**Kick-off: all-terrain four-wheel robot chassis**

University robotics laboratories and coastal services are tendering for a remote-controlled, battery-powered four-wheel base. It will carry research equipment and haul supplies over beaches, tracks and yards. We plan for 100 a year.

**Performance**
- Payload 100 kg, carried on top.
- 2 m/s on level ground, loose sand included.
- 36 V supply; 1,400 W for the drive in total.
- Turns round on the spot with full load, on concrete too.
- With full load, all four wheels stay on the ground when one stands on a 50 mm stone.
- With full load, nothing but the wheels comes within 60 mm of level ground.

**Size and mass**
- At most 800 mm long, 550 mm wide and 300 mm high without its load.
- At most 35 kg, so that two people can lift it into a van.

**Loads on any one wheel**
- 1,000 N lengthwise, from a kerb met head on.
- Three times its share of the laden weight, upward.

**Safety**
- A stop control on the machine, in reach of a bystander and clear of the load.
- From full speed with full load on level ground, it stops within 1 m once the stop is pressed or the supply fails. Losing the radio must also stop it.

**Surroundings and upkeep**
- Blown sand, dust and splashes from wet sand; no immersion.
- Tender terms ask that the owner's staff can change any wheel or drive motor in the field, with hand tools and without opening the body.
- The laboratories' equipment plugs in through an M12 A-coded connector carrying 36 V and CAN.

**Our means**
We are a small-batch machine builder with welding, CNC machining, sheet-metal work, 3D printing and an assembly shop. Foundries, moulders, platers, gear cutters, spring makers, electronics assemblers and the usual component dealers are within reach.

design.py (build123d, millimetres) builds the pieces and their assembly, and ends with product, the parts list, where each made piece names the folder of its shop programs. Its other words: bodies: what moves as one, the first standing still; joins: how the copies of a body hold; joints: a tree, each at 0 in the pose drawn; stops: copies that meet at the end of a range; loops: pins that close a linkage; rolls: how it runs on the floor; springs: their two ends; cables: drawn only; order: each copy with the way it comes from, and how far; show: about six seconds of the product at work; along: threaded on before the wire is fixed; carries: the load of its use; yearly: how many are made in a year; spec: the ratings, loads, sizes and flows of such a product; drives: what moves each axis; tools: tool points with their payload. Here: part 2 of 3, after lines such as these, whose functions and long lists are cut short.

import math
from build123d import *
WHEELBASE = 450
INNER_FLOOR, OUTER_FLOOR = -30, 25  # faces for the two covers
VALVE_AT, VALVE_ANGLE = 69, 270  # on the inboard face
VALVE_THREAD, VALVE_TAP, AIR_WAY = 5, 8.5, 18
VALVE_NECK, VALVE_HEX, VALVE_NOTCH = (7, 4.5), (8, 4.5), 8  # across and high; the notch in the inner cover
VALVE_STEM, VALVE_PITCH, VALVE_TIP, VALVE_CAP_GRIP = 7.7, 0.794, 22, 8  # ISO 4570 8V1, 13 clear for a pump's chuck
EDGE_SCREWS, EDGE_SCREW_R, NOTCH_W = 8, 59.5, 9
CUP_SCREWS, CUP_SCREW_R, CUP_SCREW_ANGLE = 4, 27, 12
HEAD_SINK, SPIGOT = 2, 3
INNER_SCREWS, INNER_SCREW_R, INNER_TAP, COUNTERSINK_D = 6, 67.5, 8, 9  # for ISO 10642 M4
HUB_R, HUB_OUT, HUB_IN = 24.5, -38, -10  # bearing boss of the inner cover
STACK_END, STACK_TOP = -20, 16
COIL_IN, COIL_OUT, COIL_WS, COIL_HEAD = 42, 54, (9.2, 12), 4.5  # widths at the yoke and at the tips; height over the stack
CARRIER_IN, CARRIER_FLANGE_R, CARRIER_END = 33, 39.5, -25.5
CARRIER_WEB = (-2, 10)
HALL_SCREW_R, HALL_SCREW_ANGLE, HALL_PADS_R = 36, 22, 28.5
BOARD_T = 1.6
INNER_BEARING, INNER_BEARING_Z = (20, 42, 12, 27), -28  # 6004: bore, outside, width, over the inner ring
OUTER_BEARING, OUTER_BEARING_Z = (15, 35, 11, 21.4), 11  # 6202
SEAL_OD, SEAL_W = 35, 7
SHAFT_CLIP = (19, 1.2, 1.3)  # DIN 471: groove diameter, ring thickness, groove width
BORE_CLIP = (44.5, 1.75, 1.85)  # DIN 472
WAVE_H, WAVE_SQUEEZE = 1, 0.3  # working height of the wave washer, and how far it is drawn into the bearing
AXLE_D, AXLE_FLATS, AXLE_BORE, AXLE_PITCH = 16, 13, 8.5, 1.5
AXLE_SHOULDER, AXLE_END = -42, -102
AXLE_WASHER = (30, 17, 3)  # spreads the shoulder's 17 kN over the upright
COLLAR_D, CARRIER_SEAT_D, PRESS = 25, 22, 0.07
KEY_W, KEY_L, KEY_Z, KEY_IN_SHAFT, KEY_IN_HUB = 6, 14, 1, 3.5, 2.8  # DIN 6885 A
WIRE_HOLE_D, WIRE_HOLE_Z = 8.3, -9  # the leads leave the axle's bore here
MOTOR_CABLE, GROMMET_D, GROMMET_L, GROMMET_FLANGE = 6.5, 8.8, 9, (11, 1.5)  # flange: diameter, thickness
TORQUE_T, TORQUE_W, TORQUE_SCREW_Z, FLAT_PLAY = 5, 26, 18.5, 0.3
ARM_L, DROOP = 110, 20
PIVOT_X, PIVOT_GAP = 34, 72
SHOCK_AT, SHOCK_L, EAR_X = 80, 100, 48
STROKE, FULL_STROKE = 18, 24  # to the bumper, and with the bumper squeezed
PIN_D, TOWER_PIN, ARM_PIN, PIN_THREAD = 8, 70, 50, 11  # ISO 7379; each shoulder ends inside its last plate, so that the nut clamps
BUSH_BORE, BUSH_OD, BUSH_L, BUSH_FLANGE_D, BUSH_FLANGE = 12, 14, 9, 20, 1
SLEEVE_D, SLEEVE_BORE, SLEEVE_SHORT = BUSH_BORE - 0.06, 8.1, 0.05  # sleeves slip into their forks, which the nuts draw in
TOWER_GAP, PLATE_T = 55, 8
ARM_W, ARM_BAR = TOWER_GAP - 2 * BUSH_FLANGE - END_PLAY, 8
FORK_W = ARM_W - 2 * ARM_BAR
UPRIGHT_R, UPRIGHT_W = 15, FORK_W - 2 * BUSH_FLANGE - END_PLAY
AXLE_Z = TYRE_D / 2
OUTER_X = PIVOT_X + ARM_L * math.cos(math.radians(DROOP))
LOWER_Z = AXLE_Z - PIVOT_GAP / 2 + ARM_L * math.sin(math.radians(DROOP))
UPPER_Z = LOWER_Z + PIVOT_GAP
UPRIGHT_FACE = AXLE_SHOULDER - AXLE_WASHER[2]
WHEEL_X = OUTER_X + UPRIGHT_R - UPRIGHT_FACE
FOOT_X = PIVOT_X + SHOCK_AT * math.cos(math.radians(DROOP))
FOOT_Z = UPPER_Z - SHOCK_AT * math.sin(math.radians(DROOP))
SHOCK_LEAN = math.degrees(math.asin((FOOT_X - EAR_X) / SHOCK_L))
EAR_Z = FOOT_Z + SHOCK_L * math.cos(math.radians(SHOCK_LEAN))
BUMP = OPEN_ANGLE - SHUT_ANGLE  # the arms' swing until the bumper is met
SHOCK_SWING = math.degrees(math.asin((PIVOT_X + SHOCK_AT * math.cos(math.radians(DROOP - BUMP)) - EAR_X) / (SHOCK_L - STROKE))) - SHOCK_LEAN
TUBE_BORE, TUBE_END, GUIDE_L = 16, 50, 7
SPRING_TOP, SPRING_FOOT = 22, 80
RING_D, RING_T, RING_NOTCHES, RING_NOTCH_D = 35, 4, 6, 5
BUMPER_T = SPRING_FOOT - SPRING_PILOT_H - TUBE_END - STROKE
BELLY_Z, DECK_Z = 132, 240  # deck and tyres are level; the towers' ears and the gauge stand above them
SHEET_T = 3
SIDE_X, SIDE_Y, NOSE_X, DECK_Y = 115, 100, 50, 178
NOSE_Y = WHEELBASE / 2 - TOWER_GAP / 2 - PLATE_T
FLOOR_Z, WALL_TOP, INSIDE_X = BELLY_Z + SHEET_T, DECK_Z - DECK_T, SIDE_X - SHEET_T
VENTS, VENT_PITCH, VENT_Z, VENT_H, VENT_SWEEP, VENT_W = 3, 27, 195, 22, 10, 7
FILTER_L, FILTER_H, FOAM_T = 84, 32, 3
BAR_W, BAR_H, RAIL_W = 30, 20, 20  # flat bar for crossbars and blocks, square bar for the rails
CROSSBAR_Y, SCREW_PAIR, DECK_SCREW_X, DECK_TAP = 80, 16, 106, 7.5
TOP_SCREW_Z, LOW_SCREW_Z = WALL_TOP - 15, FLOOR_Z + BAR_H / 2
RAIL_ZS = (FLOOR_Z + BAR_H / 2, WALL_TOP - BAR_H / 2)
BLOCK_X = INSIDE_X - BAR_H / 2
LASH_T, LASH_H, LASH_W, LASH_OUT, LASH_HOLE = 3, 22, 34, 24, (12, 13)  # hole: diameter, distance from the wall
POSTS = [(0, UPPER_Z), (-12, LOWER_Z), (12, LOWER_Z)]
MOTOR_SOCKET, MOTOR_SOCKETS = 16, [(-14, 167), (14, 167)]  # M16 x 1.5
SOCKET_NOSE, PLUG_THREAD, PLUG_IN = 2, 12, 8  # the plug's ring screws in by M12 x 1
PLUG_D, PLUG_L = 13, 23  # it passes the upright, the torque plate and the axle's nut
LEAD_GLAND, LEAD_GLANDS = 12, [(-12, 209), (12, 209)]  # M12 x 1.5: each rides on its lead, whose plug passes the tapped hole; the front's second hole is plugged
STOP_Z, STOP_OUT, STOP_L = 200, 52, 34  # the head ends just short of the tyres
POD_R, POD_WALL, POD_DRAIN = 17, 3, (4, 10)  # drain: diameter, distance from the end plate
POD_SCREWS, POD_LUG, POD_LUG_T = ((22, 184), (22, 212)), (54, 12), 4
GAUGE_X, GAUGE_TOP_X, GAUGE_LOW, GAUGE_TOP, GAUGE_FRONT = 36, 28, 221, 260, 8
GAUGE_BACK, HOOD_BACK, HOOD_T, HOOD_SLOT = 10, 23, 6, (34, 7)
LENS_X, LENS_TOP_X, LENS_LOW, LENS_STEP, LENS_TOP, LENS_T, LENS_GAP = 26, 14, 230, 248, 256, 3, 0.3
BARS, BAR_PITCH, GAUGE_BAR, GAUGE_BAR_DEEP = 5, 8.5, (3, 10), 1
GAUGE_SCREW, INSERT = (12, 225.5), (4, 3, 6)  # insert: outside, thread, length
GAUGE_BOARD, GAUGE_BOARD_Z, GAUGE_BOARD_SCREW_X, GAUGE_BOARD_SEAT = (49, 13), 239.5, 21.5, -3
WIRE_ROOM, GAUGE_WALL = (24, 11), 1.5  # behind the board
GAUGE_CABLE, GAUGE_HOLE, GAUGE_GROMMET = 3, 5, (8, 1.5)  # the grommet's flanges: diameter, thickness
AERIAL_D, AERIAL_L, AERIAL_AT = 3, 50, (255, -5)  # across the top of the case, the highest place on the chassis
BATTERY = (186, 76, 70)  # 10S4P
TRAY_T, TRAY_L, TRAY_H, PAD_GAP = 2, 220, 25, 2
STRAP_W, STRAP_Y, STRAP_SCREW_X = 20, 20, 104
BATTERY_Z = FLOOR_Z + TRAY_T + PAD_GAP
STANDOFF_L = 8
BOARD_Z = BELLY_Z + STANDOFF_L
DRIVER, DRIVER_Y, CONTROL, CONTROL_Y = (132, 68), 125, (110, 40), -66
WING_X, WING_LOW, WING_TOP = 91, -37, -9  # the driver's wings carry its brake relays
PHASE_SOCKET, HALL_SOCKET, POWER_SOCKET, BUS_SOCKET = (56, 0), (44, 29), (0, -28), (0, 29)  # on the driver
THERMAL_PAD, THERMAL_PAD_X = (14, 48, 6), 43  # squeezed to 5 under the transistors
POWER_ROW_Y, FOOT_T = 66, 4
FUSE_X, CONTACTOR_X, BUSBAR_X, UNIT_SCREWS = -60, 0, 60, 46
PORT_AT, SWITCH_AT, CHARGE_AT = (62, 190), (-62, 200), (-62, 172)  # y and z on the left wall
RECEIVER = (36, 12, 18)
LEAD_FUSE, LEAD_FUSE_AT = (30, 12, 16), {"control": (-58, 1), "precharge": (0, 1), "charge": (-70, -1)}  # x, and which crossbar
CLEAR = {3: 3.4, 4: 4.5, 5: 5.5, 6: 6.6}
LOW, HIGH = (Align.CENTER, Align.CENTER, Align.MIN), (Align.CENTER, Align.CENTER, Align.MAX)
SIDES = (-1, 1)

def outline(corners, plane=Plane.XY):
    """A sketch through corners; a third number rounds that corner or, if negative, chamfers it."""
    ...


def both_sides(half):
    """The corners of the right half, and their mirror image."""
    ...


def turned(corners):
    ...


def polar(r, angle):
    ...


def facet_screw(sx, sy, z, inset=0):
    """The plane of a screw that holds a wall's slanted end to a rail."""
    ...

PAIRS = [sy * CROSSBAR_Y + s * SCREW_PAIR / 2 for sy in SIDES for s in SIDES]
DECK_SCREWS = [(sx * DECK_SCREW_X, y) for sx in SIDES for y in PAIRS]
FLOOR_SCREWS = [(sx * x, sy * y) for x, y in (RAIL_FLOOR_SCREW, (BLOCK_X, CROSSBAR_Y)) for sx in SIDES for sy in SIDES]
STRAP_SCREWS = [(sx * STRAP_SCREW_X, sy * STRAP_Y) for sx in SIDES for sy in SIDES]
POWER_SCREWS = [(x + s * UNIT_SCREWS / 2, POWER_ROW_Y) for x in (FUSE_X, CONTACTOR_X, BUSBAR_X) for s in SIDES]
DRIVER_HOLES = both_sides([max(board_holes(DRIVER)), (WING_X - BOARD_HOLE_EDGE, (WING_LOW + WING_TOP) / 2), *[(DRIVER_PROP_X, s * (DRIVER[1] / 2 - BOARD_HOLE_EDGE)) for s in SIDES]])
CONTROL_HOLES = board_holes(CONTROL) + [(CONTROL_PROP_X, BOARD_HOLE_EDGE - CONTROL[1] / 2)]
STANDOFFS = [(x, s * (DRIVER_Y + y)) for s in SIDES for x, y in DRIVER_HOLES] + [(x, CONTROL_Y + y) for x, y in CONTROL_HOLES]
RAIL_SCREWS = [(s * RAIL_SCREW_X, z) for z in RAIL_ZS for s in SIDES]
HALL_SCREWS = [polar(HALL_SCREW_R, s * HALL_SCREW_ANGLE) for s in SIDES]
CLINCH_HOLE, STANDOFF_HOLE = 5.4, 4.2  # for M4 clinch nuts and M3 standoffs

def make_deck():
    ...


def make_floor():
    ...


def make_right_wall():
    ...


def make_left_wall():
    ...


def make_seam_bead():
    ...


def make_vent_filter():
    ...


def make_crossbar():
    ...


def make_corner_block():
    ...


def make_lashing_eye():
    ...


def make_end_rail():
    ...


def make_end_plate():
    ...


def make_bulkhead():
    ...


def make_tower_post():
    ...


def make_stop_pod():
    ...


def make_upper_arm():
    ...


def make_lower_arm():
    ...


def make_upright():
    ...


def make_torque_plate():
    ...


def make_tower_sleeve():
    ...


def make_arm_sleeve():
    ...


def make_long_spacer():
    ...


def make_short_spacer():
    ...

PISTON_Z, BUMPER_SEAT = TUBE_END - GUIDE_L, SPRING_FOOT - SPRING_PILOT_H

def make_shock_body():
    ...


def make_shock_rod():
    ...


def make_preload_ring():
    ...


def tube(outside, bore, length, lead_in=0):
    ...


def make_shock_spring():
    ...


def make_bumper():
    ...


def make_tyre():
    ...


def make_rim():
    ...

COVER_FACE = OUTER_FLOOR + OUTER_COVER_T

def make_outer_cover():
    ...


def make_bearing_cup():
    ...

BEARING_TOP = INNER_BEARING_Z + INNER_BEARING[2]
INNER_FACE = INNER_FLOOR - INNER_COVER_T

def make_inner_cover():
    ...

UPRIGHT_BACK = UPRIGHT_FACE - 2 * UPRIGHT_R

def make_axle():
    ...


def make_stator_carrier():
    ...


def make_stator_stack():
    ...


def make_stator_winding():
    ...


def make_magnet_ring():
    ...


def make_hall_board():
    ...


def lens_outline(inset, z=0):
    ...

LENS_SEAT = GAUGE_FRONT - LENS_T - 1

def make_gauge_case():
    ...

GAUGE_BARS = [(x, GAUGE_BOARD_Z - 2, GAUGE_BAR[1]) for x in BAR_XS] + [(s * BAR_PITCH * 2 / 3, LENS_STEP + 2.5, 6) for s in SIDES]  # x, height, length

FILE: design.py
def make_gauge_lens():
    with BuildPart() as lens:
        extrude(lens_outline(LENS_GAP), amount=LENS_T)
        with BuildSketch(Plane.XY.offset(LENS_T)):  # the bars that it is read by
            for x, y, length in GAUGE_BARS:
                with Locations((x, y)):
                    SlotOverall(length, GAUGE_BAR[0], rotation=90)
        extrude(amount=-GAUGE_BAR_DEEP, mode=Mode.SUBTRACT)
    return lens.part


def circuit_board(size, holes, hole_d=3.2):
    with BuildPart() as board:
        Box(*size, BOARD_T, align=LOW)
        with Locations(*holes):
            Hole(hole_d / 2)
    return board.part


def make_gauge_board():
    return circuit_board(GAUGE_BOARD, both_sides([(GAUGE_BOARD_SCREW_X, 0)]), 2.5)


def make_driver_board():
    x, y = DRIVER[0] / 2, DRIVER[1] / 2
    with BuildPart() as board:
        extrude(outline(both_sides([(WING_X, WING_LOW, 2), (WING_X, WING_TOP, 2), (x, WING_TOP, 1), (x, y, 2)])), amount=BOARD_T)
        with Locations(*DRIVER_HOLES):
            Hole(1.6)
    return board.part


def make_control_board():
    return circuit_board(CONTROL, CONTROL_HOLES)


# Battery bay

TRAY_IN, STRAP_IN = BATTERY[1] / 2 + 1, BATTERY[0] / 2 + 1
STRAP_H = BATTERY[2] + 2 * PAD_GAP


def make_battery_tray():
    half = [(TRAY_IN + TRAY_T, 0, 2 * TRAY_T), (TRAY_IN + TRAY_T, TRAY_H), (TRAY_IN, TRAY_H), (TRAY_IN, TRAY_T, TRAY_T)]
    with BuildPart() as tray:
        extrude(outline(both_sides(half), Plane.YZ), amount=TRAY_L / 2, both=True)
        with Locations(*STRAP_SCREWS):
            Hole(CLEAR[4] / 2)
    return tray.part


def make_battery_strap():
    t = TRAY_T
    half = [(STRAP_IN, STRAP_H, t), (STRAP_IN, 0, 2 * t), (TRAY_L / 2, 0), (TRAY_L / 2, t), (STRAP_IN + t, t, t), (STRAP_IN + t, STRAP_H + t, 2 * t)]
    with BuildPart() as strap:
        extrude(outline(both_sides(half), Plane.XZ), amount=STRAP_W / 2, both=True)
        with GridLocations(2 * STRAP_SCREW_X, 0, 2, 1):
            Hole(CLEAR[4] / 2)
    return strap.part


def make_battery_pad():
    with BuildPart() as pad:
        with BuildSketch():
            RectangleRounded(BATTERY[0] - 10, BATTERY[1] - 8, 4)
        extrude(amount=FOAM_T)
    return pad.part


# Bought units

BATTERY_PLUG_Z = 58  # power socket at the front, charging socket at the back


def make_battery():
    with BuildPart() as pack:
        Box(*BATTERY, align=LOW)
        fillet(pack.edges(), 3)
        with Locations((-50, BATTERY[1] / 2, BATTERY_PLUG_Z)):
            Box(22, 10, 11)
        with Locations((-50, -BATTERY[1] / 2, BATTERY_PLUG_Z)):
            Box(11, 10, 6)
    return pack.part


def power_unit(size, studs):
    """An insulating case on a flange with two screw holes, and brass studs on top."""
    with BuildPart() as unit:
        with BuildSketch():
            RectangleRounded(UNIT_SCREWS + 10, size[1], 4)
            with GridLocations(UNIT_SCREWS, 0, 2, 1):
                Circle(CLEAR[4] / 2, mode=Mode.SUBTRACT)
        extrude(amount=FOOT_T)
        with BuildSketch():
            RectangleRounded(*size[:2], 4)
        extrude(amount=size[2])
        with BuildSketch(Plane.XY.offset(size[2])):
            with Locations(*studs):
                RegularPolygon(4, 6, major_radius=False)
        extrude(amount=4)
        with Locations(*[(x, y, size[2]) for x, y in studs]):
            Cylinder(2.5, STUD_H, align=LOW)
    return unit.part


STUD_X, STUD_H = 11, 8
FUSE, CONTACTOR, BUSBAR = (36, 22, 16), (36, 36, 36), (36, 32, 16)


def make_fuse_holder():
    return power_unit(FUSE, both_sides([(STUD_X, 0)]))


def make_contactor():
    return power_unit(CONTACTOR, both_sides([(STUD_X, 0)]))


def make_distribution_block():
    return power_unit(BUSBAR, [(x, s * 9) for x in (-STUD_X, 0, STUD_X) for s in SIDES])


def make_receiver():
    with BuildPart() as receiver:
        Box(*RECEIVER)
        fillet(receiver.edges().filter_by(Axis.Y), 2)
    return receiver.part


def make_lead_fuse():
    with BuildPart() as holder:
        Box(*LEAD_FUSE)
        fillet(holder.edges().filter_by(Axis.Y), 3)
    return holder.part


def make_thermal_pad():
    with BuildPart() as pad:
        Box(*THERMAL_PAD, align=LOW)
    return pad.part


def make_stop_button():
    with BuildPart() as button:  # its lead is potted in the boot
        revolve(turned([(0, 13), (6.5, 13), (6.5, 5), (10, 5, 1.2), (10, 0), (8, 0), (8, 6 - STOP_L), (5, 6 - STOP_L), (3, -STOP_L), (0, -STOP_L)]), Axis.Z)
    return button.part


def make_stop_head():
    with BuildPart() as head:
        revolve(turned([(0, 13), (15, 13, 1.5), (15, 27, 7), (0, 27)]), Axis.Z)
    return head.part


def make_main_switch():
    with BuildPart() as switch:
        revolve(turned([(0, 2.3), (6, 2.3), (6, 2), (9, 2, -0.8), (9, 0), (8, 0), (8, -15), (7, -15), (7, -26), (0, -26)]), Axis.Z)
        with Locations((0, 0, -26)):
            with GridLocations(4, 0, 3, 1):
                Box(0.5, 2.8, 7, align=HIGH)
    return switch.part


def make_charge_socket():
    with BuildPart() as socket:  # GX16: its flange lies behind the wall
        revolve(turned([(0, 1), (6.6, 1), (6.6, 11.5), (8, 11.5, -0.4), (8, 0), (9.5, 0), (9.5, -2.5), (8, -2.5), (8, -7.5), (0, -7.5)]), Axis.Z)
        with Locations((0, 0, -12)):
            with GridLocations(7.6, 0, 2, 1):
                Cylinder(1, 21.5, align=LOW)
    return socket.part


def make_socket_cap():
    with BuildPart() as cap:
        revolve(turned([(0, 11.5), (7.8, 11.5), (7.8, 6.5), (9.5, 6.5), (9.5, 13.5, 1), (0, 13.5)]), Axis.Z)
    return cap.part


def make_payload_port():
    with BuildPart() as port:  # IEC 61076-2-101, M12 A: its flange lies behind the wall
        revolve(turned([(0, 9.5), (4.2, 9.5), (4.2, 1), (6, 1), (6, 10), (8, 10, -0.4), (8, 0), (10, 0), (10, -3), (8, -3), (8, -9), (0, -9)]), Axis.Z)
        with Locations((0, 0, -9)):
            with GridLocations(3.9, 3.9, 2, 2):
                Cylinder(0.7, 4, align=HIGH)
    return port.part


def make_port_cap():
    with BuildPart() as cap:
        revolve(turned([(0, 10), (4.5, 10), (4.5, 4), (6, 4), (6, 10), (7.5, 10), (7.5, 15, 1), (0, 15)]), Axis.Z)
    return cap.part


SOCKET_FACE = PLATE_T + SOCKET_NOSE


def make_motor_socket():
    r, floor = MOTOR_SOCKET / 2, SOCKET_FACE - PLUG_IN - 0.5
    with BuildPart() as socket:  # screwed into the bulkhead from inside; its contacts are left out
        revolve(turned([(0, floor), (PLUG_THREAD / 2, floor), (PLUG_THREAD / 2, SOCKET_FACE), (r, SOCKET_FACE, -0.7), (r, 0), (r, -8), (5, -12), (0, -12)]), Axis.Z)
        with BuildSketch():
            RegularPolygon(r + 1.5, 6, major_radius=False)
        extrude(amount=-3.5)
    return socket.part


def make_motor_plug():
    r = PLUG_D / 2
    with BuildPart() as plug:  # keyed; only its ring turns
        revolve(turned([(0, -PLUG_IN), (PLUG_THREAD / 2, -PLUG_IN, -0.6), (PLUG_THREAD / 2, 0), (r, 0), (r, 9, -0.5), (r - 1, 9), (r - 1, PLUG_L - 7), (MOTOR_CABLE / 2 + 0.7, PLUG_L), (0, PLUG_L)]), Axis.Z)
    return plug.part


def make_lead_gland():
    r, bore, cap, height = LEAD_GLAND / 2, 7, 16.7, 22
    with BuildPart() as part:
        revolve(turned([(bore / 2, -8), (r, -8, -0.7), (r, 5.5), (cap / 2, 5.5), (cap / 2, height - 5, 4), (r, height), (bore / 2, height)]), Axis.Z)
        with BuildSketch():
            RegularPolygon(r + 1.5, 6, major_radius=False)
            Circle(r, mode=Mode.SUBTRACT)
        extrude(amount=3.5)
    return part.part


def make_gland_plug():
    r = LEAD_GLAND / 2
    with BuildPart() as plug:
        revolve(turned([(0, -8), (r, -8, -0.7), (r, 0), (r + 2, 0), (r + 2, 3, -0.5), (0, 3)]), Axis.Z)
        with BuildSketch(Plane.XY.offset(3)):
            RegularPolygon(3, 6, major_radius=False)
        extrude(amount=-4, mode=Mode.SUBTRACT)
    return plug.part


def make_gauge_grommet():
    (flange, thick), bore, neck = GAUGE_GROMMET, GAUGE_CABLE / 2, GAUGE_HOLE / 2
    with BuildPart() as grommet:
        revolve(turned([(bore, -thick), (flange / 2, -thick, 0.6), (flange / 2, 0), (neck, 0), (neck, GAUGE_WALL), (flange / 2, GAUGE_WALL), (flange / 2, GAUGE_WALL + thick, 0.6), (bore, GAUGE_WALL + thick)]), Axis.Z)
    return grommet.part


def make_aerial():
    with BuildPart() as aerial:
        Cylinder(AERIAL_D / 2, AERIAL_L, align=LOW)
    return aerial.part


def make_grommet():
    flange, thick = GROMMET_FLANGE
    with BuildPart() as grommet:
        revolve(turned([(MOTOR_CABLE / 2, thick), (flange / 2, thick, 0.5), (flange / 2, 0), (GROMMET_D / 2, 0), (GROMMET_D / 2, -GROMMET_L, -0.4), (MOTOR_CABLE / 2, -GROMMET_L)]), Axis.Z)
    return grommet.part


def make_valve():
    (neck, under), (flats, high) = VALVE_NECK, VALVE_HEX
    with BuildPart() as valve:  # its core shuts the bore
        revolve(turned([(1, -7), (VALVE_THREAD / 2, -7, -0.5), (VALVE_THREAD / 2, 0), (neck / 2, 0), (neck / 2, under), (VALVE_STEM / 2, under), (VALVE_STEM / 2, VALVE_TIP, -0.6),
                        (0, VALVE_TIP), (0, under), (1, under)]), Axis.Z)
        with BuildSketch(Plane.XY.offset(under)):
            RegularPolygon(flats / 2, 6, major_radius=False)
        extrude(amount=high)
    return valve.part


def make_valve_cap():
    r = VALVE_STEM / 2
    with BuildPart() as cap:
        revolve(turned([(0, 0), (r, 0), (r, -VALVE_CAP_GRIP), (r + 1, -VALVE_CAP_GRIP), (r + 1, 2, 1.2), (0, 2)]), Axis.Z)
    return cap.part


# Standard parts


def screw(d, length, head, socket):
    """head: its corners, as radius and height; socket: across flats."""
    top = max(c[1] for c in head)
    with BuildPart() as part:
        revolve(turned([(0, -length), (d / 2, -length, -0.1 * d), *head, (0, top)]), Axis.Z)
        with BuildSketch(Plane.XY.offset(top)):
            RegularPolygon(socket / 2, 6, major_radius=False)
        extrude(amount=-0.35 * d, mode=Mode.SUBTRACT)
    return part.part


def button_screw(d, length):
    r, h, socket = {3: (2.85, 1.65, 2), 4: (3.8, 2.2, 2.5), 5: (4.75, 2.75, 3), 6: (5.25, 3.3, 4)}[d]
    return screw(d, length, [(d / 2, 0), (r, 0), (r, 0.2 * h), (0.78 * r, 0.75 * h, r / 2), (0.48 * r, h)], socket)


def countersunk_screw_m4(length):
    return screw(4, length, [(2, -2.48), (4.48, 0)], 2.5)


def tapping_screw(d, length, head_d, head_h):
    with BuildPart() as part:
        revolve(turned([(0, -length), (d / 2, 0.8 * d - length), (d / 2, 0), (head_d / 2, 0), (head_d / 2, head_h, head_h / 2), (0, head_h)]), Axis.Z)
        with Locations((0, 0, head_h)):
            with PolarLocations(0, 2, angular_range=180):
                Box(d, d / 5, head_h, mode=Mode.SUBTRACT)
    return part.part


def shoulder_screw(length):
    """ISO 7379, shoulder 8 f9, M6; the head bears on z = 0."""
    r = (PIN_D - 0.04) / 2
    return screw(6, length + PIN_THREAD, [(3, -length - 2.6), (2.3, -length - 2.6), (2.3, -length), (r, -length, -0.25), (r, 0), (6.5, 0), (6.5, 5.5, -0.5)], 4)


def nut(d, flats, height, collar=0):
    with BuildPart() as part:
        revolve(turned([(d / 2, 0), (flats / 2, 0), (0.6 * flats, 0.06 * flats), (0.6 * flats, height - 0.06 * flats), (flats / 2, height), (d / 2, height)]), Axis.Z)
        with BuildSketch():
            RegularPolygon(flats / 2, 6, major_radius=False)
        extrude(amount=height, mode=Mode.INTERSECT)
        if collar:
            revolve(turned([(d / 2, height), (0.47 * flats, height), (0.4 * flats, height + collar), (d / 2, height + collar)]), Axis.Z)
    return part.part


def make_flange_nut():
    with BuildPart() as part:  # DIN 6923 M6; the teeth under its flange are left out
        add(nut(6, 10, 6))
        revolve(turned([(3, 0), (7.1, 0), (7.1, 1.1), (5, 2), (3, 2)]), Axis.Z)
    return part.part


def make_clinch_nut():
    with BuildPart() as part:
        revolve(turned([(2, -0.9), (CLINCH_HOLE / 2, -0.9), (CLINCH_HOLE / 2, 0), (3.95, 0), (3.95, 2), (2, 2)]), Axis.Z)
    return part.part


def make_insert():
    with BuildPart() as insert:
        Cylinder(INSERT[0] / 2, INSERT[2], align=HIGH)
        Hole(INSERT[1] / 2)
    return insert.part


def make_pivot_bush():
    with BuildPart() as bush:
        revolve(turned([(BUSH_BORE / 2, BUSH_FLANGE, -0.3), (BUSH_FLANGE_D / 2, BUSH_FLANGE, -0.2), (BUSH_FLANGE_D / 2, 0), (BUSH_OD / 2, 0), (BUSH_OD / 2, BUSH_FLANGE - BUSH_L, -0.5),
                        (BUSH_BORE / 2, BUSH_FLANGE - BUSH_L)]), Axis.Z)
    return bush.part


def inner_ring(bearing):
    return tube(bearing[3], bearing[0], bearing[2])


def outer_ring(bearing):
    return tube(bearing[1], bearing[3] + 0.1, bearing[2], 0.3)


def make_shaft_seal():
    r, outside = INNER_BEARING[0] / 2, SEAL_OD / 2
    with BuildPart() as seal:  # the air side at z = 0, with its dust lip
        revolve(turned([(outside, 0, -0.5), (outside, SEAL_W, -0.5), (outside - 2, SEAL_W), (outside - 2, 2), (r + 2.5, 2), (r + 2.5, 6.5), (r + 1.5, 6.5), (r, 5), (r + 1.4, 1.6), (r, 0.7), (r, 0.3), (r + 1.5, 0)]), Axis.Z)
    return seal.part


def circlip(inner, outer, lug_at, lug, gap, thick):
    with BuildPart() as clip:
        with BuildSketch():
            Circle(outer)
            Circle(inner, mode=Mode.SUBTRACT)
            with Locations(*[polar(lug_at, -90 + s * math.degrees(math.asin((gap / 2 + lug) / lug_at))) for s in SIDES]):
                Circle(lug)
                Circle(lug / 2, mode=Mode.SUBTRACT)
            Rectangle(gap, 2 * outer, align=(Align.CENTER, Align.MAX), mode=Mode.SUBTRACT)
        extrude(amount=thick)
    return clip.part


def make_shaft_circlip():
    r = SHAFT_CLIP[0] / 2
    return circlip(r, r + 2.6, r + 2.1, 1.9, 3.6, SHAFT_CLIP[1])


def make_bore_circlip():
    r = BORE_CLIP[0] / 2
    return circlip(r - 3.6, r, r - 3.2, 2.7, 7.1, BORE_CLIP[1])


def make_wave_washer():
    thick = 0.3
    wave = (WAVE_H + WAVE_SQUEEZE - thick) / 2
    rims = [Edge.make_spline([(*polar(r, a), wave + wave * math.cos(math.radians(3 * a))) for a in range(0, 360, 10)], periodic=True) for r in (7.75, 10.5)]
    with BuildPart() as washer:
        extrude(Face.make_surface_from_curves(*rims), amount=thick, dir=(0, 0, 1))
    return washer.part


def make_key():
    with BuildPart() as key:
        with BuildSketch():
            SlotOverall(KEY_L, KEY_W)
        extrude(amount=KEY_W)
    return key.part


# Places

FLIP = Rot(180, 0, 0)
ENDS = [Rot(0, 0, 0), Rot(0, 0, 180)]  # rear, front
BULKHEADS = [end * Pos(0, -NOSE_Y, 0) * Rot(90, 0, 0) for end in ENDS]  # z points out of the body
END_PLATES = [at * Pos(0, 0, PLATE_T + TOWER_GAP) for at in BULKHEADS]
PODS = [at * Pos(0, 0, PLATE_T) for at in END_PLATES]
STOPS = [at * Pos(0, STOP_Z, STOP_OUT) for at in PODS]
GAUGE = PODS[0]  # above the rear pod
AERIAL = GAUGE * Pos(-GAUGE_TOP_X, *AERIAL_AT) * Rot(0, 90, 0)
CORNER_NAMES = ["rear right", "rear left", "front left", "front right"]
CORNERS = [end * Pos(0, -WHEELBASE / 2, 0) * Rot(0, 0, turn) for end in ENDS for turn in (0, 180)]  # x points outboard
OUTWARD = [-1, 1, -1, 1]  # the way along each corner's y that leads to the chassis' end
UPPER_ARMS = [c * Pos(PIVOT_X, 0, UPPER_Z) * Rot(0, DROOP, 0) for c in CORNERS]
LOWER_ARMS = [c * Pos(PIVOT_X, 0, LOWER_Z) * Rot(0, DROOP, 0) for c in CORNERS]
UPRIGHTS = [c * Pos(OUTER_X, 0, AXLE_Z) for c in CORNERS]
SHOCKS = [c * Pos(EAR_X, 0, EAR_Z) * Rot(0, 180 - SHOCK_LEAN, 0) for c in CORNERS]
WHEELS = [c * Pos(WHEEL_X, 0, AXLE_Z) * Rot(0, 90, 0) for c in CORNERS]
TYRES = [Pos(w.position) * Rot(0, -90, 0) for w in WHEELS]  # all treads point forward
DRIVERS = [end * Rot(0, 0, 180) * Pos(0, DRIVER_Y, BOARD_Z) for end in ENDS]
CONTROLLER = Pos(0, CONTROL_Y, BOARD_Z)
RECEIVER_AT = Pos(0, -CROSSBAR_Y - (BAR_W + RECEIVER[1]) / 2, WALL_TOP - BAR_H / 2)
LEAD_FUSES = {name: Pos(x, s * (CROSSBAR_Y - (BAR_W + LEAD_FUSE[1]) / 2), WALL_TOP - BAR_H / 2) for name, (x, s) in LEAD_FUSE_AT.items()}
PIN_NAMES = ["upper inner", "lower inner", "ear", "upper outer", "lower outer", "foot"]
PIN_PLACES = [(PIVOT_X, UPPER_Z), (PIVOT_X, LOWER_Z), (EAR_X, EAR_Z), (OUTER_X, AXLE_Z + PIVOT_GAP / 2), (OUTER_X, AXLE_Z - PIVOT_GAP / 2), (FOOT_X, FOOT_Z)]
PINS = [[c * Pos(x, 0, z) * Rot(-90 * out, 0, 0) for x, z in PIN_PLACES] for c, out in zip(CORNERS, OUTWARD)]  # at the pin's middle, z toward its head
TOWER_PINS = [at * Pos(0, 0, TOWER_GAP / 2 + PLATE_T) for pins in PINS for at in pins[:3]]
ARM_PINS = [at * Pos(0, 0, ARM_W / 2) for pins in PINS for at in pins[3:]]
PIN_ENDS = [at * Pos(0, 0, -grip) * FLIP for heads, grip in ((TOWER_PINS, TOWER_GAP + 2 * PLATE_T), (ARM_PINS, ARM_W)) for at in heads]
VALVE = Pos(*polar(VALVE_AT, VALVE_ANGLE)) * FLIP
BOTH_WAYS = [Rot(0, 0, 0), FLIP]


def left_panel(place):
    return Pos(-SIDE_X, *place) * Rot(0, -90, 0)


def on_wheels(z, *more):
    return [w * Pos(0, 0, z) * at for w in WHEELS for at in more or [Pos()]]


def ring_of(r, count, start=0):
    return [Pos(*polar(r, start + k * 360 / count)) for k in range(count)]


def copies(piece, places):
    return [at * piece for at in places]


if __name__ == "__main__":
    m3x6, m4x10, m5x12, m6x20 = button_screw(3, 6), button_screw(4, 10), button_screw(5, 12), button_screw(6, 20)
    bush, ring, panel_nut = make_pivot_bush(), make_preload_ring(), nut(16, 19, 2.5)
    assembly = Compound(children=[
        Pos(0, 0, BELLY_Z) * make_floor(),  # Floor-1
        Pos(0, 0, WALL_TOP) * make_deck(),  # Deck-1
        Pos() * make_right_wall(),  # Right wall-1
        Pos() * make_left_wall(),  # Left wall-1
        *copies(make_vent_filter(), [Plane((s * INSIDE_X, 0, VENT_Z), x_dir=(0, 1, 0), z_dir=(-s, 0, 0)).location for s in SIDES]),  # Vent filter
        *copies(make_seam_bead(), [Pos(0, 0, (BELLY_Z + WALL_TOP) / 2) * end * Rot(0, turn, 0) for end in reversed(ENDS) for turn in (0, 180)]),  # Seam bead
        *copies(make_crossbar(), [Pos(0, s * CROSSBAR_Y, WALL_TOP) for s in SIDES]),  # Crossbar
        *copies(make_corner_block(), [end * Pos(BLOCK_X, s * CROSSBAR_Y, LOW_SCREW_Z) for end in ENDS for s in SIDES]),  # Corner block
        *copies(make_end_rail(), [Pos(0, 0, z) * end for z in RAIL_ZS for end in reversed(ENDS)]),  # End rail
        *copies(m4x10, [Pos(x, y, DECK_Z) for x, y in DECK_SCREWS]),  # Deck screw
        *copies(m4x10, [Pos(s * SIDE_X, y, LOW_SCREW_Z) * Rot(0, s * 90, 0) for s in SIDES for y in PAIRS]),  # Side screw
        *copies(make_lashing_eye(), [Pos(s * SIDE_X, t * CROSSBAR_Y, WALL_TOP) * Rot(0, 0, 90 - 90 * s) for s in SIDES for t in SIDES]),  # Lashing eye
        *copies(button_screw(4, 12), [Pos(s * (SIDE_X + LASH_T), y, TOP_SCREW_Z) * Rot(0, s * 90, 0) for s in SIDES for y in PAIRS]),  # Lashing screw
        *copies(m5x12, [facet_screw(sx, sy, z).location for sx in SIDES for sy in SIDES for z in RAIL_ZS]),  # Facet screw
        *copies(m5x12, [Pos(x, y, BELLY_Z) * FLIP for x, y in FLOOR_SCREWS]),  # Floor screw
        *copies(make_bulkhead(), BULKHEADS),  # Bulkhead
        *copies(make_end_plate(), END_PLATES),  # End plate
        *copies(make_tower_post(), [at * Pos(x, z, PLATE_T) for at in BULKHEADS for x, z in POSTS]),  # Tower post
        *copies(m6x20, [at * Pos(x, z, PLATE_T) for at in BULKHEADS for x, z in RAIL_SCREWS]),  # Rail screw
        *copies(m6x20, [at * Pos(x, z, 0) * FLIP for at in BULKHEADS for x, z in POSTS]),  # Inner post screw
        *copies(m6x20, [at * Pos(x, z, PLATE_T) for at in END_PLATES for x, z in POSTS]),  # Outer post screw
        *copies(make_motor_socket(), [at * Pos(x, z, 0) for at in BULKHEADS for x, z in MOTOR_SOCKETS]),  # Motor socket
        *copies(make_motor_plug(), [at * Pos(x, z, SOCKET_FACE) for at in BULKHEADS for x, z in MOTOR_SOCKETS]),  # Motor plug
        *copies(make_lead_gland(), [BULKHEADS[e] * Pos(*LEAD_GLANDS[n], PLATE_T) for e, n in ((0, 0), (0, 1), (1, 0))]),  # Lead gland
        BULKHEADS[1] * Pos(*LEAD_GLANDS[1], PLATE_T) * make_gland_plug(),  # Gland plug-1
        GAUGE * make_gauge_case(),  # Gauge case-1
        GAUGE * Pos(0, 0, LENS_SEAT) * make_gauge_lens(),  # Gauge lens-1
        GAUGE * Pos(0, GAUGE_BOARD_Z, GAUGE_BOARD_SEAT) * make_gauge_board(),  # Gauge board-1
        *copies(tapping_screw(2.2, 6.5, 4.2, 1.8), [GAUGE * Pos(s * GAUGE_BOARD_SCREW_X, GAUGE_BOARD_Z, GAUGE_BOARD_SEAT + BOARD_T) for s in SIDES]),  # Gauge board screw
        *copies(make_insert(), [GAUGE * Pos(x, z, 0) * FLIP for x, z in both_sides([GAUGE_SCREW])]),  # Gauge insert
        *copies(button_screw(3, 12), [END_PLATES[0] * Pos(x, z, 0) * FLIP for x, z in both_sides([GAUGE_SCREW])]),  # Gauge screw
        GAUGE * Pos(0, GAUGE_BOARD_Z, -GAUGE_BACK) * make_gauge_grommet(),  # Gauge grommet-1
        AERIAL * make_aerial(),  # Aerial-1
        *copies(make_stop_pod(), PODS),  # Stop pod
        *copies(m4x10, [at * Pos(x, z, POD_LUG_T) for at in PODS for x, z in both_sides(POD_SCREWS)]),  # Pod screw
        *copies(make_upper_arm(), UPPER_ARMS),  # Upper arm
        *copies(make_lower_arm(), LOWER_ARMS),  # Lower arm
        *copies(make_upright(), UPRIGHTS),  # Upright
        *copies(bush, [at * way * Pos(0, 0, ARM_W / 2) for pins in PINS for at in pins[:2] for way in BOTH_WAYS]),  # Arm bush
        *copies(bush, [at * way * Pos(0, 0, UPRIGHT_W / 2) for pins in PINS for at in pins[3:5] for way in BOTH_WAYS]),  # Upright bush
        *copies(shoulder_screw(TOWER_PIN), TOWER_PINS),  # Tower pin
        *copies(shoulder_screw(ARM_PIN), ARM_PINS),  # Arm pin
        *copies(make_flange_nut(), PIN_ENDS),  # Pin nut
        *copies(make_tower_sleeve(), [at * Pos(0, 0, (SLEEVE_SHORT - TOWER_GAP) / 2) for pins in PINS for at in pins[:2]]),  # Tower sleeve
        *copies(make_arm_sleeve(), [at * Pos(0, 0, (SLEEVE_SHORT - FORK_W) / 2) for pins in PINS for at in pins[3:5]]),  # Arm sleeve
        *copies(make_shock_body(), SHOCKS),  # Shock body
        *copies(make_shock_rod(), SHOCKS),  # Shock rod
        *copies(make_bumper(), [at * Pos(0, 0, BUMPER_SEAT - BUMPER_T) for at in SHOCKS]),  # Bumper
        *copies(ring, [at * Pos(0, 0, SPRING_TOP - RING_T) for at in SHOCKS]),  # Preload ring
        *copies(ring, [at * Pos(0, 0, SPRING_TOP - 2 * RING_T) for at in SHOCKS]),  # Lock ring
        *copies(make_shock_spring(), [at * Pos(0, 0, SPRING_TOP) for at in SHOCKS]),  # Shock spring
        *copies(make_long_spacer(), [pins[2] * way for pins in PINS for way in BOTH_WAYS]),  # Long spacer
        *copies(make_short_spacer(), [pins[5] * way for pins in PINS for way in BOTH_WAYS]),  # Short spacer
        *copies(make_axle(), WHEELS),  # Axle
        *copies(make_grommet(), on_wheels(0, Pos(COLLAR_D / 2, 0, WIRE_HOLE_Z) * Rot(0, 90, 0), Pos(0, 0, AXLE_END) * FLIP)),  # Grommet
        *copies(tube(*AXLE_WASHER), on_wheels(UPRIGHT_FACE)),  # Axle washer
        *copies(make_torque_plate(), on_wheels(UPRIGHT_BACK - TORQUE_T)),  # Torque plate
        *copies(m5x12, on_wheels(UPRIGHT_BACK - TORQUE_T, *[Pos(s * TORQUE_SCREW_Z, 0) * FLIP for s in SIDES])),  # Torque screw
        *copies(nut(AXLE_D, 24, 14.8, 4.8), on_wheels(UPRIGHT_BACK - TORQUE_T, FLIP * Rot(0, 0, 30))),  # Axle nut
        *copies(make_key(), on_wheels(KEY_Z, Pos(KEY_IN_SHAFT - CARRIER_SEAT_D / 2, 0) * Rot(0, -90, 0))),  # Key
        *copies(make_stator_carrier(), WHEELS),  # Stator carrier
        *copies(make_stator_stack(), WHEELS),  # Stator stack
        *copies(make_stator_winding(), WHEELS),  # Stator winding
        *copies(make_hall_board(), on_wheels(CARRIER_END - BOARD_T)),  # Hall board
        *copies(m3x6, on_wheels(CARRIER_END - BOARD_T, *[Pos(x, y) * FLIP for x, y in HALL_SCREWS])),  # Hall screw
        *copies(inner_ring(INNER_BEARING), on_wheels(INNER_BEARING_Z)),  # Main bearing inner ring
        *copies(outer_ring(INNER_BEARING), on_wheels(INNER_BEARING_Z)),  # Main bearing outer ring
        *copies(inner_ring(OUTER_BEARING), on_wheels(OUTER_BEARING_Z)),  # Tip bearing inner ring
        *copies(outer_ring(OUTER_BEARING), on_wheels(OUTER_BEARING_Z)),  # Tip bearing outer ring
        *copies(make_shaft_circlip(), on_wheels(INNER_BEARING_Z - SHAFT_CLIP[1])),  # Shaft circlip
        *copies(make_bore_circlip(), on_wheels(BEARING_TOP)),  # Bore circlip
        *copies(make_wave_washer(), on_wheels(CARRIER_WEB[1])),  # Wave washer
        *copies(make_shaft_seal(), on_wheels(HUB_OUT)),  # Shaft seal
        *copies(make_rim(), WHEELS),  # Rim
        *copies(make_magnet_ring(), WHEELS),  # Magnet ring
        *copies(make_inner_cover(), WHEELS),  # Inner cover
        *copies(make_outer_cover(), WHEELS),  # Outer cover
        *copies(make_bearing_cup(), WHEELS),  # Bearing cup
        *copies(countersunk_screw_m4(10), on_wheels(INNER_FACE, *[at * FLIP for at in ring_of(INNER_SCREW_R, INNER_SCREWS)])),  # Inner cover screw
        *copies(m4x10, on_wheels(COVER_FACE - HEAD_SINK, *ring_of(EDGE_SCREW_R, EDGE_SCREWS))),  # Outer cover screw
        *copies(m4x10, on_wheels(COVER_FACE - HEAD_SINK, *ring_of(CUP_SCREW_R, CUP_SCREWS, CUP_SCREW_ANGLE))),  # Cup screw
        *copies(make_tyre(), TYRES),  # Tyre
        *copies(make_valve(), on_wheels(INNER_FLOOR, VALVE)),  # Tyre valve
        *copies(make_valve_cap(), on_wheels(INNER_FLOOR - VALVE_TIP, VALVE)),  # Valve cap
        *copies(make_clinch_nut(), [Pos(x, y, BELLY_Z) * FLIP for x, y in STRAP_SCREWS + POWER_SCREWS]),  # Clinch nut

        *copies(tube(STANDOFF_HOLE, 3, STANDOFF_L), [Pos(x, y, BELLY_Z) for x, y in STANDOFFS]),  # Standoff
        Pos(0, 0, FLOOR_Z) * make_battery_tray(),  # Battery tray-1
        *copies(make_battery_pad(), [Pos(0, 0, z) for z in (FLOOR_Z + TRAY_T, BATTERY_Z + BATTERY[2])]),  # Battery pad
        Pos(0, 0, BATTERY_Z) * make_battery(),  # Battery-1
        *copies(make_battery_strap(), [Pos(0, s * STRAP_Y, FLOOR_Z + TRAY_T) for s in SIDES]),  # Battery strap
        *copies(m4x10, [Pos(x, y, FLOOR_Z + 2 * TRAY_T) for x, y in STRAP_SCREWS]),  # Strap screw
        Pos(FUSE_X, POWER_ROW_Y, FLOOR_Z) * make_fuse_holder(),  # Fuse holder-1
        Pos(CONTACTOR_X, POWER_ROW_Y, FLOOR_Z) * make_contactor(),  # Contactor-1
        Pos(BUSBAR_X, POWER_ROW_Y, FLOOR_Z) * make_distribution_block(),  # Distribution block-1
        *copies(m4x10, [Pos(x, y, FLOOR_Z + FOOT_T) for x, y in POWER_SCREWS]),  # Switchgear screw
        *copies(make_thermal_pad(), [at * Pos(s * THERMAL_PAD_X, 0, FLOOR_Z - BOARD_Z) for at in DRIVERS for s in SIDES]),  # Thermal pad
        *copies(make_driver_board(), DRIVERS),  # Driver board
        CONTROLLER * make_control_board(),  # Control board-1
        *copies(m3x6, [Pos(x, y, BOARD_Z + BOARD_T) for x, y in STANDOFFS]),  # Board screw
        RECEIVER_AT * make_receiver(),  # Receiver-1
        *copies(make_lead_fuse(), LEAD_FUSES.values()),  # Lead fuse
        *copies(make_stop_button(), STOPS),  # Stop button
        *copies(make_stop_head(), STOPS),  # Stop button head
        left_panel(SWITCH_AT) * make_main_switch(),  # Main switch-1
        left_panel(CHARGE_AT) * Pos(0, 0, -SHEET_T) * make_charge_socket(),  # Charge socket-1
        left_panel(CHARGE_AT) * Pos(0, 0, -SHEET_T) * make_socket_cap(),  # Socket cap-1
        *copies(panel_nut, [*[at * Pos(0, 0, -POD_WALL) * FLIP for at in STOPS], left_panel(SWITCH_AT) * Pos(0, 0, -SHEET_T) * FLIP, left_panel(CHARGE_AT)]),  # Panel nut
        left_panel(PORT_AT) * Pos(0, 0, -SHEET_T) * make_payload_port(),  # Payload port-1
        left_panel(PORT_AT) * nut(16, 19, 3),  # Port nut-1
        left_panel(PORT_AT) * Pos(0, 0, -SHEET_T) * make_port_cap(),  # Port cap-1
    ])


def one(name, k):
    """The copy of corner k."""
    return f"{name}-{k + 1}"


def some(name, count, k=0):
    """The k-th lot of count copies."""
    return [f"{name}-{k * count + i + 1}" for i in range(count)]


def point(at, x=0, y=0, z=0):
    return [round(v, 4) for v in (at * Pos(x, y, z)).position]


def way(at, x=0, y=0, z=0):
    return [round(v, 6) for v in (at * Pos(x, y, z)).position - at.position]


def put(names, direction=None, travel=30):
    step = {"put": [names] if isinstance(names, str) else names}
    return {**step, "from": direction, "travel": travel} if direction else step


def group(name, *steps):
    return {"group": name, "steps": list(steps)}


def thread(d, pitch, start, end, male=True):
    return {"male": male, "d": d, "pitch": pitch, "from": [0, 0, start], "to": [0, 0, end]}


def made(name, material, finish, **more):
    return {name: {"folder": name.lower().replace(" ", "_"), "material": material, "finish": finish, **more}}


def bought(name, what, material, finish, grams, **more):
    return {name: {"bought": what, "material": material, "finish": finish, "grams": grams, **more}}


def standard(what, *names, finish="blackened steel"):
    return {name: {"bought": what, "finish": finish} for name in names}


def pin_set(k, which):
    """The shoulder screw and the nut of one pivot."""
    n = PIN_NAMES.index(which)
    number, first = 3 * k + n % 3 + 1, 3 * len(CORNERS) * (n > 2)
    return [f"{'Arm' if n > 2 else 'Tower'} pin-{number}", f"Pin nut-{first + number}"]


def corner_bodies(k):
    name, arm_bushes, sleeves = CORNER_NAMES[k], some("Arm bush", 4, k), some("Arm sleeve", 2, k)
    fixed = ["Upright", "Axle", "Torque plate", "Axle nut", "Key", "Stator carrier", "Stator stack", "Stator winding", "Hall board", "Main bearing inner ring", "Tip bearing inner ring", "Shaft circlip", "Wave washer", "Axle washer"]
    turning = ["Rim", "Tyre", "Tyre valve", "Valve cap", "Magnet ring", "Inner cover", "Outer cover", "Bearing cup", "Main bearing outer ring", "Tip bearing outer ring", "Bore circlip", "Shaft seal"]
    return {
        f"{name} upper arm": [one("Upper arm", k), *arm_bushes[:2], sleeves[0], *pin_set(k, "upper outer"), *pin_set(k, "foot"), *some("Short spacer", 2, k)],
        f"{name} lower arm": [one("Lower arm", k), *arm_bushes[2:], sleeves[1], *pin_set(k, "lower outer")],
        f"{name} upright": [*[one(n, k) for n in fixed], *some("Upright bush", 4, k), *some("Torque screw", 2, k), *some("Hall screw", 2, k), *some("Grommet", 2, k)],
        f"{name} wheel": [*[one(n, k) for n in turning], *some("Inner cover screw", INNER_SCREWS, k), *some("Outer cover screw", EDGE_SCREWS, k), *some("Cup screw", CUP_SCREWS, k)],
        f"{name} shock": [one(n, k) for n in ("Shock body", "Shock spring", "Preload ring", "Lock ring")],
        f"{name} shock rod": [one("Shock rod", k), one("Bumper", k)],
    }


def corner_joins(k):
    # Bushes and the shaft seal are drawn at their nominal size; they come oversize for their seats
    pairs = [("Stator carrier", "Axle", "press"),  # warmed to 180 C and shrunk on; the key takes the torque
             ("Tyre", "Rim", "press"),  # levered over the lip; its air holds the beads on their seats
             ("Stator stack", "Stator carrier", "glue"), ("Magnet ring", "Rim", "glue"),
             ("Main bearing outer ring", "Inner cover", "press"), ("Tip bearing outer ring", "Bearing cup", "press"),  # with retaining compound, for a hot hub
             ("Shaft seal", "Inner cover", "press"), ("Shaft circlip", "Axle", "snap"), ("Bore circlip", "Inner cover", "snap")]
    return [*[[one(a, k), one(b, k), how] for a, b, how in pairs],
            *[[b, one("Upper arm" if i < 2 else "Lower arm", k), "press"] for i, b in enumerate(some("Arm bush", 4, k))],
            *[[b, one("Upright", k), "press"] for b in some("Upright bush", 4, k)],
            *[[b, one("Axle", k), "press"] for b in some("Grommet", 2, k)]]


def corner_joints(k):
    name, lift = CORNER_NAMES[k], way(CORNERS[k], y=-1)
    at = dict(zip(PIN_NAMES, map(point, PINS[k])))

    def hinge(link, on, pin, **more):
        return {"name": f"{name} {link}", "type": "hinge", "on": on, "moves": f"{name} {link}", "at": at[pin], "axis": lift, **more}

    return [hinge("upper arm", "frame", "upper inner", range=[0, round(BUMP, 2)], holds_by="load"),
            hinge("upright", f"{name} upper arm", "upper outer", range=[-round(BUMP, 2), 0]),
            hinge("lower arm", "frame", "lower inner", range=[0, round(BUMP, 2)]),
            hinge("shock", "frame", "ear", range=[0, round(SHOCK_SWING, 2)]),
            {"name": f"{name} shock rod", "type": "slide", "on": f"{name} shock", "moves": f"{name} shock rod", "at": point(SHOCKS[k], z=TUBE_END), "axis": way(SHOCKS[k], z=-1), "range": [0, STROKE]},
            {"name": f"{name} wheel", "type": "hinge", "on": f"{name} upright", "moves": f"{name} wheel", "at": point(WHEELS[k]), "axis": [-1, 0, 0]}]


def corner_loops(k):
    name = CORNER_NAMES[k]
    return [{"between": [f"{name} {a}", f"{name} {b}"], "at": point(PINS[k][PIN_NAMES.index(pin)]), "axis": [0, 1, 0]}
            for a, b, pin in (("lower arm", "upright", "lower outer"), ("shock rod", "upper arm", "foot"))]


def wheel_steps(k):
    """A motor wheel on its upright, built on the bench."""
    name, out, back, bushes = CORNER_NAMES[k], way(WHEELS[k], z=1), way(WHEELS[k], z=-1), some("Upright bush", 4, k)
    return group(
        f"{name} wheel unit",
        put(one("Axle", k)),
        put(one("Key", k), way(WHEELS[k], x=-1), 10),
        put(one("Grommet", 2 * k), way(WHEELS[k], x=1), 12),
        put(one("Grommet", 2 * k + 1), back, 12),
        put(one("Stator carrier", k), out, 50),
        put([one("Stator stack", k), one("Stator winding", k)], out, 50),
        put(one("Hall board", k), back, 90),
        put(some("Hall screw", 2, k), back, 10),
        put(one("Wave washer", k), out, 15),
        group(f"{name} inner cover", put(one("Inner cover", k)), put([one("Main bearing inner ring", k), one("Main bearing outer ring", k)], out, 22), put(one("Bore circlip", k), out, 10)),
        put(f"@{name} inner cover", back, 100),
        put(one("Shaft circlip", k), back, 80),
        put(one("Shaft seal", k), back, 78),
        group(f"{name} rim",
              put(one("Rim", k)),
              put(one("Magnet ring", k), back, 55),
              put(one("Tyre", k), out, 75),
              group(f"{name} outer cover", put(one("Outer cover", k)), put(one("Bearing cup", k), back, 15), put(some("Cup screw", CUP_SCREWS, k), out, 15),
                    put([one("Tip bearing inner ring", k), one("Tip bearing outer ring", k)], back, 16)),
              put(f"@{name} outer cover", out, 30),
              put(some("Outer cover screw", EDGE_SCREWS, k), out, 20)),
        put(f"@{name} rim", out, 65),
        put(some("Inner cover screw", INNER_SCREWS, k), back, 22),
        put(one("Tyre valve", k), back, 22),
        put(one("Valve cap", k), back, 12),
        group(f"{name} bushed upright", put(one("Upright", k)), put(bushes[::2], way(PINS[k][3], z=1), 10), put(bushes[1::2], way(PINS[k][3], z=-1), 10),
              put(some("Arm sleeve", 2, k), way(PINS[k][3], z=1), 40)),
        put(one("Axle washer", k), back, 65),
        put(f"@{name} bushed upright", back, 62),
        put(one("Torque plate", k), back, 32),
        put(one("Axle nut", k), back, 26),
        put(some("Torque screw", 2, k), back, 16))


def pin_steps(k, which):
    screw, lock = pin_set(k, which)
    return [put(screw, way(PINS[k][0], z=1), TOWER_PIN + PIN_THREAD + 4), put(lock, way(PINS[k][0], z=-1), RAIL_W + 4)]


def link_steps(k):
    """Both arms and the shock: each comes with its sleeve or spacers in its eyes, and goes into its fork as one."""
    name, out, end, inward = CORNER_NAMES[k], way(CORNERS[k], x=1), way(PINS[k][0], z=1), way(PINS[k][0], z=-1)
    bushes, sleeves, steps = some("Arm bush", 4, k), some("Tower sleeve", 2, k), []
    for link, pair, core in (("Lower", bushes[2:], sleeves[1]), ("Upper", bushes[:2], sleeves[0])):
        steps += [group(f"{name} {link.lower()} link", put(one(f"{link} arm", k)), put(pair[0], end, 10), put(pair[1], inward, 10), put(core, end, 60)),
                  put(f"@{name} {link.lower()} link", out, 40), *pin_steps(k, f"{link.lower()} inner")]
    shock = [one(n, k) for n in ("Shock body", "Shock rod", "Bumper", "Shock spring", "Preload ring", "Lock ring")]
    spacers = [*some("Long spacer", 2, k), *some("Short spacer", 2, k)]
    return [*steps, group(f"{name} shock unit", put(shock), put(spacers[::2], end, 20), put(spacers[1::2], inward, 20)),
            put(f"@{name} shock unit", way(SHOCKS[k], x=-1), 50), *pin_steps(k, "ear"), *pin_steps(k, "foot")]


def tower_steps(e):
    """A tower with both its suspensions, built on the bench, where every nut is in the open."""
    out, back, stop = way(BULKHEADS[e], z=1), way(BULKHEADS[e], z=-1), f"stop {e + 1}"
    steps = [put(one("Bulkhead", e)), put(some("Motor socket", 2, e), back, 14), put(some("Tower post", len(POSTS), e), out), put(some("Inner post screw", len(POSTS), e), back, 24),
             put([one("End rail", e), one("End rail", e + 2)], back), put(some("Rail screw", 4, e), out, 85)]
    post_screws = put(some("Outer post screw", len(POSTS), e), out, 30)
    if e == 0:
        steps += [group("gauge plate", put("End plate-1"),
                        group("gauge", put("Gauge case-1"), put([*some("Gauge insert", 2), "Gauge grommet-1"], back, 26), put("Aerial-1", [-1, 0, 0], 62), put("Gauge board-1", out, 14),
                              put(some("Gauge board screw", 2), out, 18), put("Gauge lens-1", out, 8)),
                        put("@gauge", out), put(some("Gauge screw", 2), back, 30)),
                  put("@gauge plate", out), post_screws]
    else:
        steps += [put("Gland plug-1", out, 20), put("End plate-2", out), post_screws]
    steps += [group(stop, put(one("Stop pod", e)), put([one("Stop button", e), one("Stop button head", e)], out, 65), put(one("Panel nut", e), back, 50)),
              put(f"@{stop}", out), put(some("Pod screw", 4, e), out, 60)]
    gland = {"put": ["Lead gland-3"] if e else some("Lead gland", 2), "path": [[14 * v for v in out], [0, 0, 60]]}
    return group(f"tower {e + 1}", *steps, gland, *link_steps(2 * e), *link_steps(2 * e + 1))


def body_steps():
    up, down = [0, 0, 1], [0, 0, -1]
    steps = [put("Floor-1"), put(some("Clinch nut", len(STRAP_SCREWS + POWER_SCREWS)), down, 6), put(some("Standoff", len(STANDOFFS)), down, 12),
             put(some("Corner block", 4), up), put(some("Floor screw", 4, 1), down, 15),
             put(["Fuse holder-1", "Contactor-1", "Distribution block-1", *some("Thermal pad", 4)], up), put(some("Switchgear screw", len(POWER_SCREWS)), up, 50),
             put([*some("Driver board", 2), "Control board-1"], up, 50), put(some("Board screw", len(STANDOFFS)), up, 50)]
    for e, at in enumerate(BULKHEADS):
        steps += [tower_steps(e), put(f"@tower {e + 1}", way(at, z=1), 50), put([one("Floor screw", e), one("Floor screw", e + 2)], down, 70)]
    steps += [group("left side", put("Left wall-1"), put(["Vent filter-1", "Charge socket-1", "Payload port-1"], [1, 0, 0], 20), put("Main switch-1", [-1, 0, 0], 40),
                    put("Panel nut-3", [1, 0, 0], 36), put(["Panel nut-4", "Port nut-1"], [-1, 0, 0], 12), put(["Socket cap-1", "Port cap-1"], [-1, 0, 0], 10)),
              group("right side", put("Right wall-1"), put("Vent filter-2", [-1, 0, 0], 10))]
    for n, (s, side) in enumerate(zip(SIDES, ("left", "right"))):
        steps += [put(f"@{side} side", [s, 0, 0], 110), put(some("Side screw", 4, n), [s, 0, 0], 14)]
        steps += [put(some("Facet screw", 2, 2 * n + m), list(facet_screw(s, sy, 0).z_dir), 16) for m, sy in enumerate(SIDES)]
    steps.append({"put": some("Seam bead", 4), "in_place": "poured"})
    return [*steps, put(some("Crossbar", 2), up), *[put(some("Lashing eye", 2, n), [s, 0, 0]) for n, s in enumerate(SIDES)],
            *[put(some("Lashing screw", 4, n), [s, 0, 0], 16) for n, s in enumerate(SIDES)], put(["Receiver-1", *some("Lead fuse", len(LEAD_FUSES))], up)]


def corner_steps(k):
    out, end = way(CORNERS[k], x=1), way(PINS[k][0], z=1)
    plug = {"put": [f"Motor plug-{2 * (k // 2) + (OUTWARD[k] < 0) + 1}"], "path": [[10 * v for v in end], [50 * out[0], 0, -18], [70 * v for v in end]]}
    return [wheel_steps(k), put(f"@{CORNER_NAMES[k]} wheel unit", out, 60), *pin_steps(k, "upper outer"), *pin_steps(k, "lower outer"), plug]


def closing_steps():
    up = [0, 0, 1]
    return [put("Battery tray-1", up, 120), put("Battery pad-1", up, 120), put("Battery-1", up, 120), put("Battery pad-2", up, 50), put(some("Battery strap", 2), up, 120),
            put(some("Strap screw", 4), up, 120), put("Deck-1", up, 30), put(some("Deck screw", len(DECK_SCREWS)), up, 15)]


def cable(d, colour, *points):
    return {"d": d, "finish": f"{colour} rubber", "through": [list(p) if isinstance(p[0], str) else ["frame", list(p[0]), list(p[1])] for p in points]}


def motor_cables(k):
    """From the driver to its socket; from the plug in a loop between the arms, and through the axle to winding and Hall board."""
    driver, wall, wheel, upright = DRIVERS[k // 2], BULKHEADS[k // 2], WHEELS[k], f"{CORNER_NAMES[k]} upright"
    side = -OUTWARD[k]
    plug_x, plug_z = side * MOTOR_SOCKETS[1][0], MOTOR_SOCKETS[1][1]
    fork = (point(wall, plug_x, plug_z, -12), way(wall, z=-1))
    inside = (upright, point(wheel, z=WIRE_HOLE_Z - AXLE_BORE), way(wheel, z=1))

    def way_out(angle):
        """Side by side through the grommet in the collar."""
        y, z = polar(MOTOR_CABLE / 4, angle)
        return [inside, *[(upright, point(wheel, x, y, WIRE_HOLE_Z + z), way(wheel, x=1)) for x in (COLLAR_D / 2 - GROMMET_L, COLLAR_D / 2 + 2)]]

    lead = [cable(MOTOR_CABLE, "black", (point(wall, plug_x, plug_z, SOCKET_FACE + PLUG_L), way(wall, z=1)), (point(wall, side * 38, plug_z - 8, PLATE_T + 46), way(wall, x=side, y=-0.6)),
                  (upright, point(wheel, z=AXLE_END - 3), way(wheel, z=1)), inside),
            cable(4, "black", fork, (point(driver, -side * (PHASE_SOCKET[0] + 8), 12, 34), way(driver, x=-side, y=-0.4)), (point(driver, -side * (PHASE_SOCKET[0] + 26), 2, 17), way(driver, z=-1)),
                  (point(driver, -side * (PHASE_SOCKET[0] + 12), 0, 4), way(driver, x=side))),
            cable(2.5, "grey", fork, (point(driver, -side * HALL_SOCKET[0], HALL_SOCKET[1], BOARD_T + 2), way(driver, z=-1))),
            cable(1.5, "grey", *way_out(225), (upright, point(wheel, 21, 0, -6), way(wheel, x=1)), (upright, point(wheel, HALL_PADS_R, 0, CARRIER_END), way(wheel, z=-1)))]
    for colour, turn, place in (("yellow", -50, 135), ("green", 50, -45), ("blue", 70, 45)):
        def along(r, z, dr, dz):
            return upright, point(wheel, *polar(r, turn), z), way(wheel, *polar(dr, turn), dz)

        lead.append(cable(2, colour, *way_out(place), along(22, -6, 1, 0), along(29, -16, 0, -1), along(37, (CARRIER_END + INNER_FLOOR) / 2, 1, 0), along(COIL_IN + 5, STACK_END - COIL_HEAD, 1, 1)))
    return lead
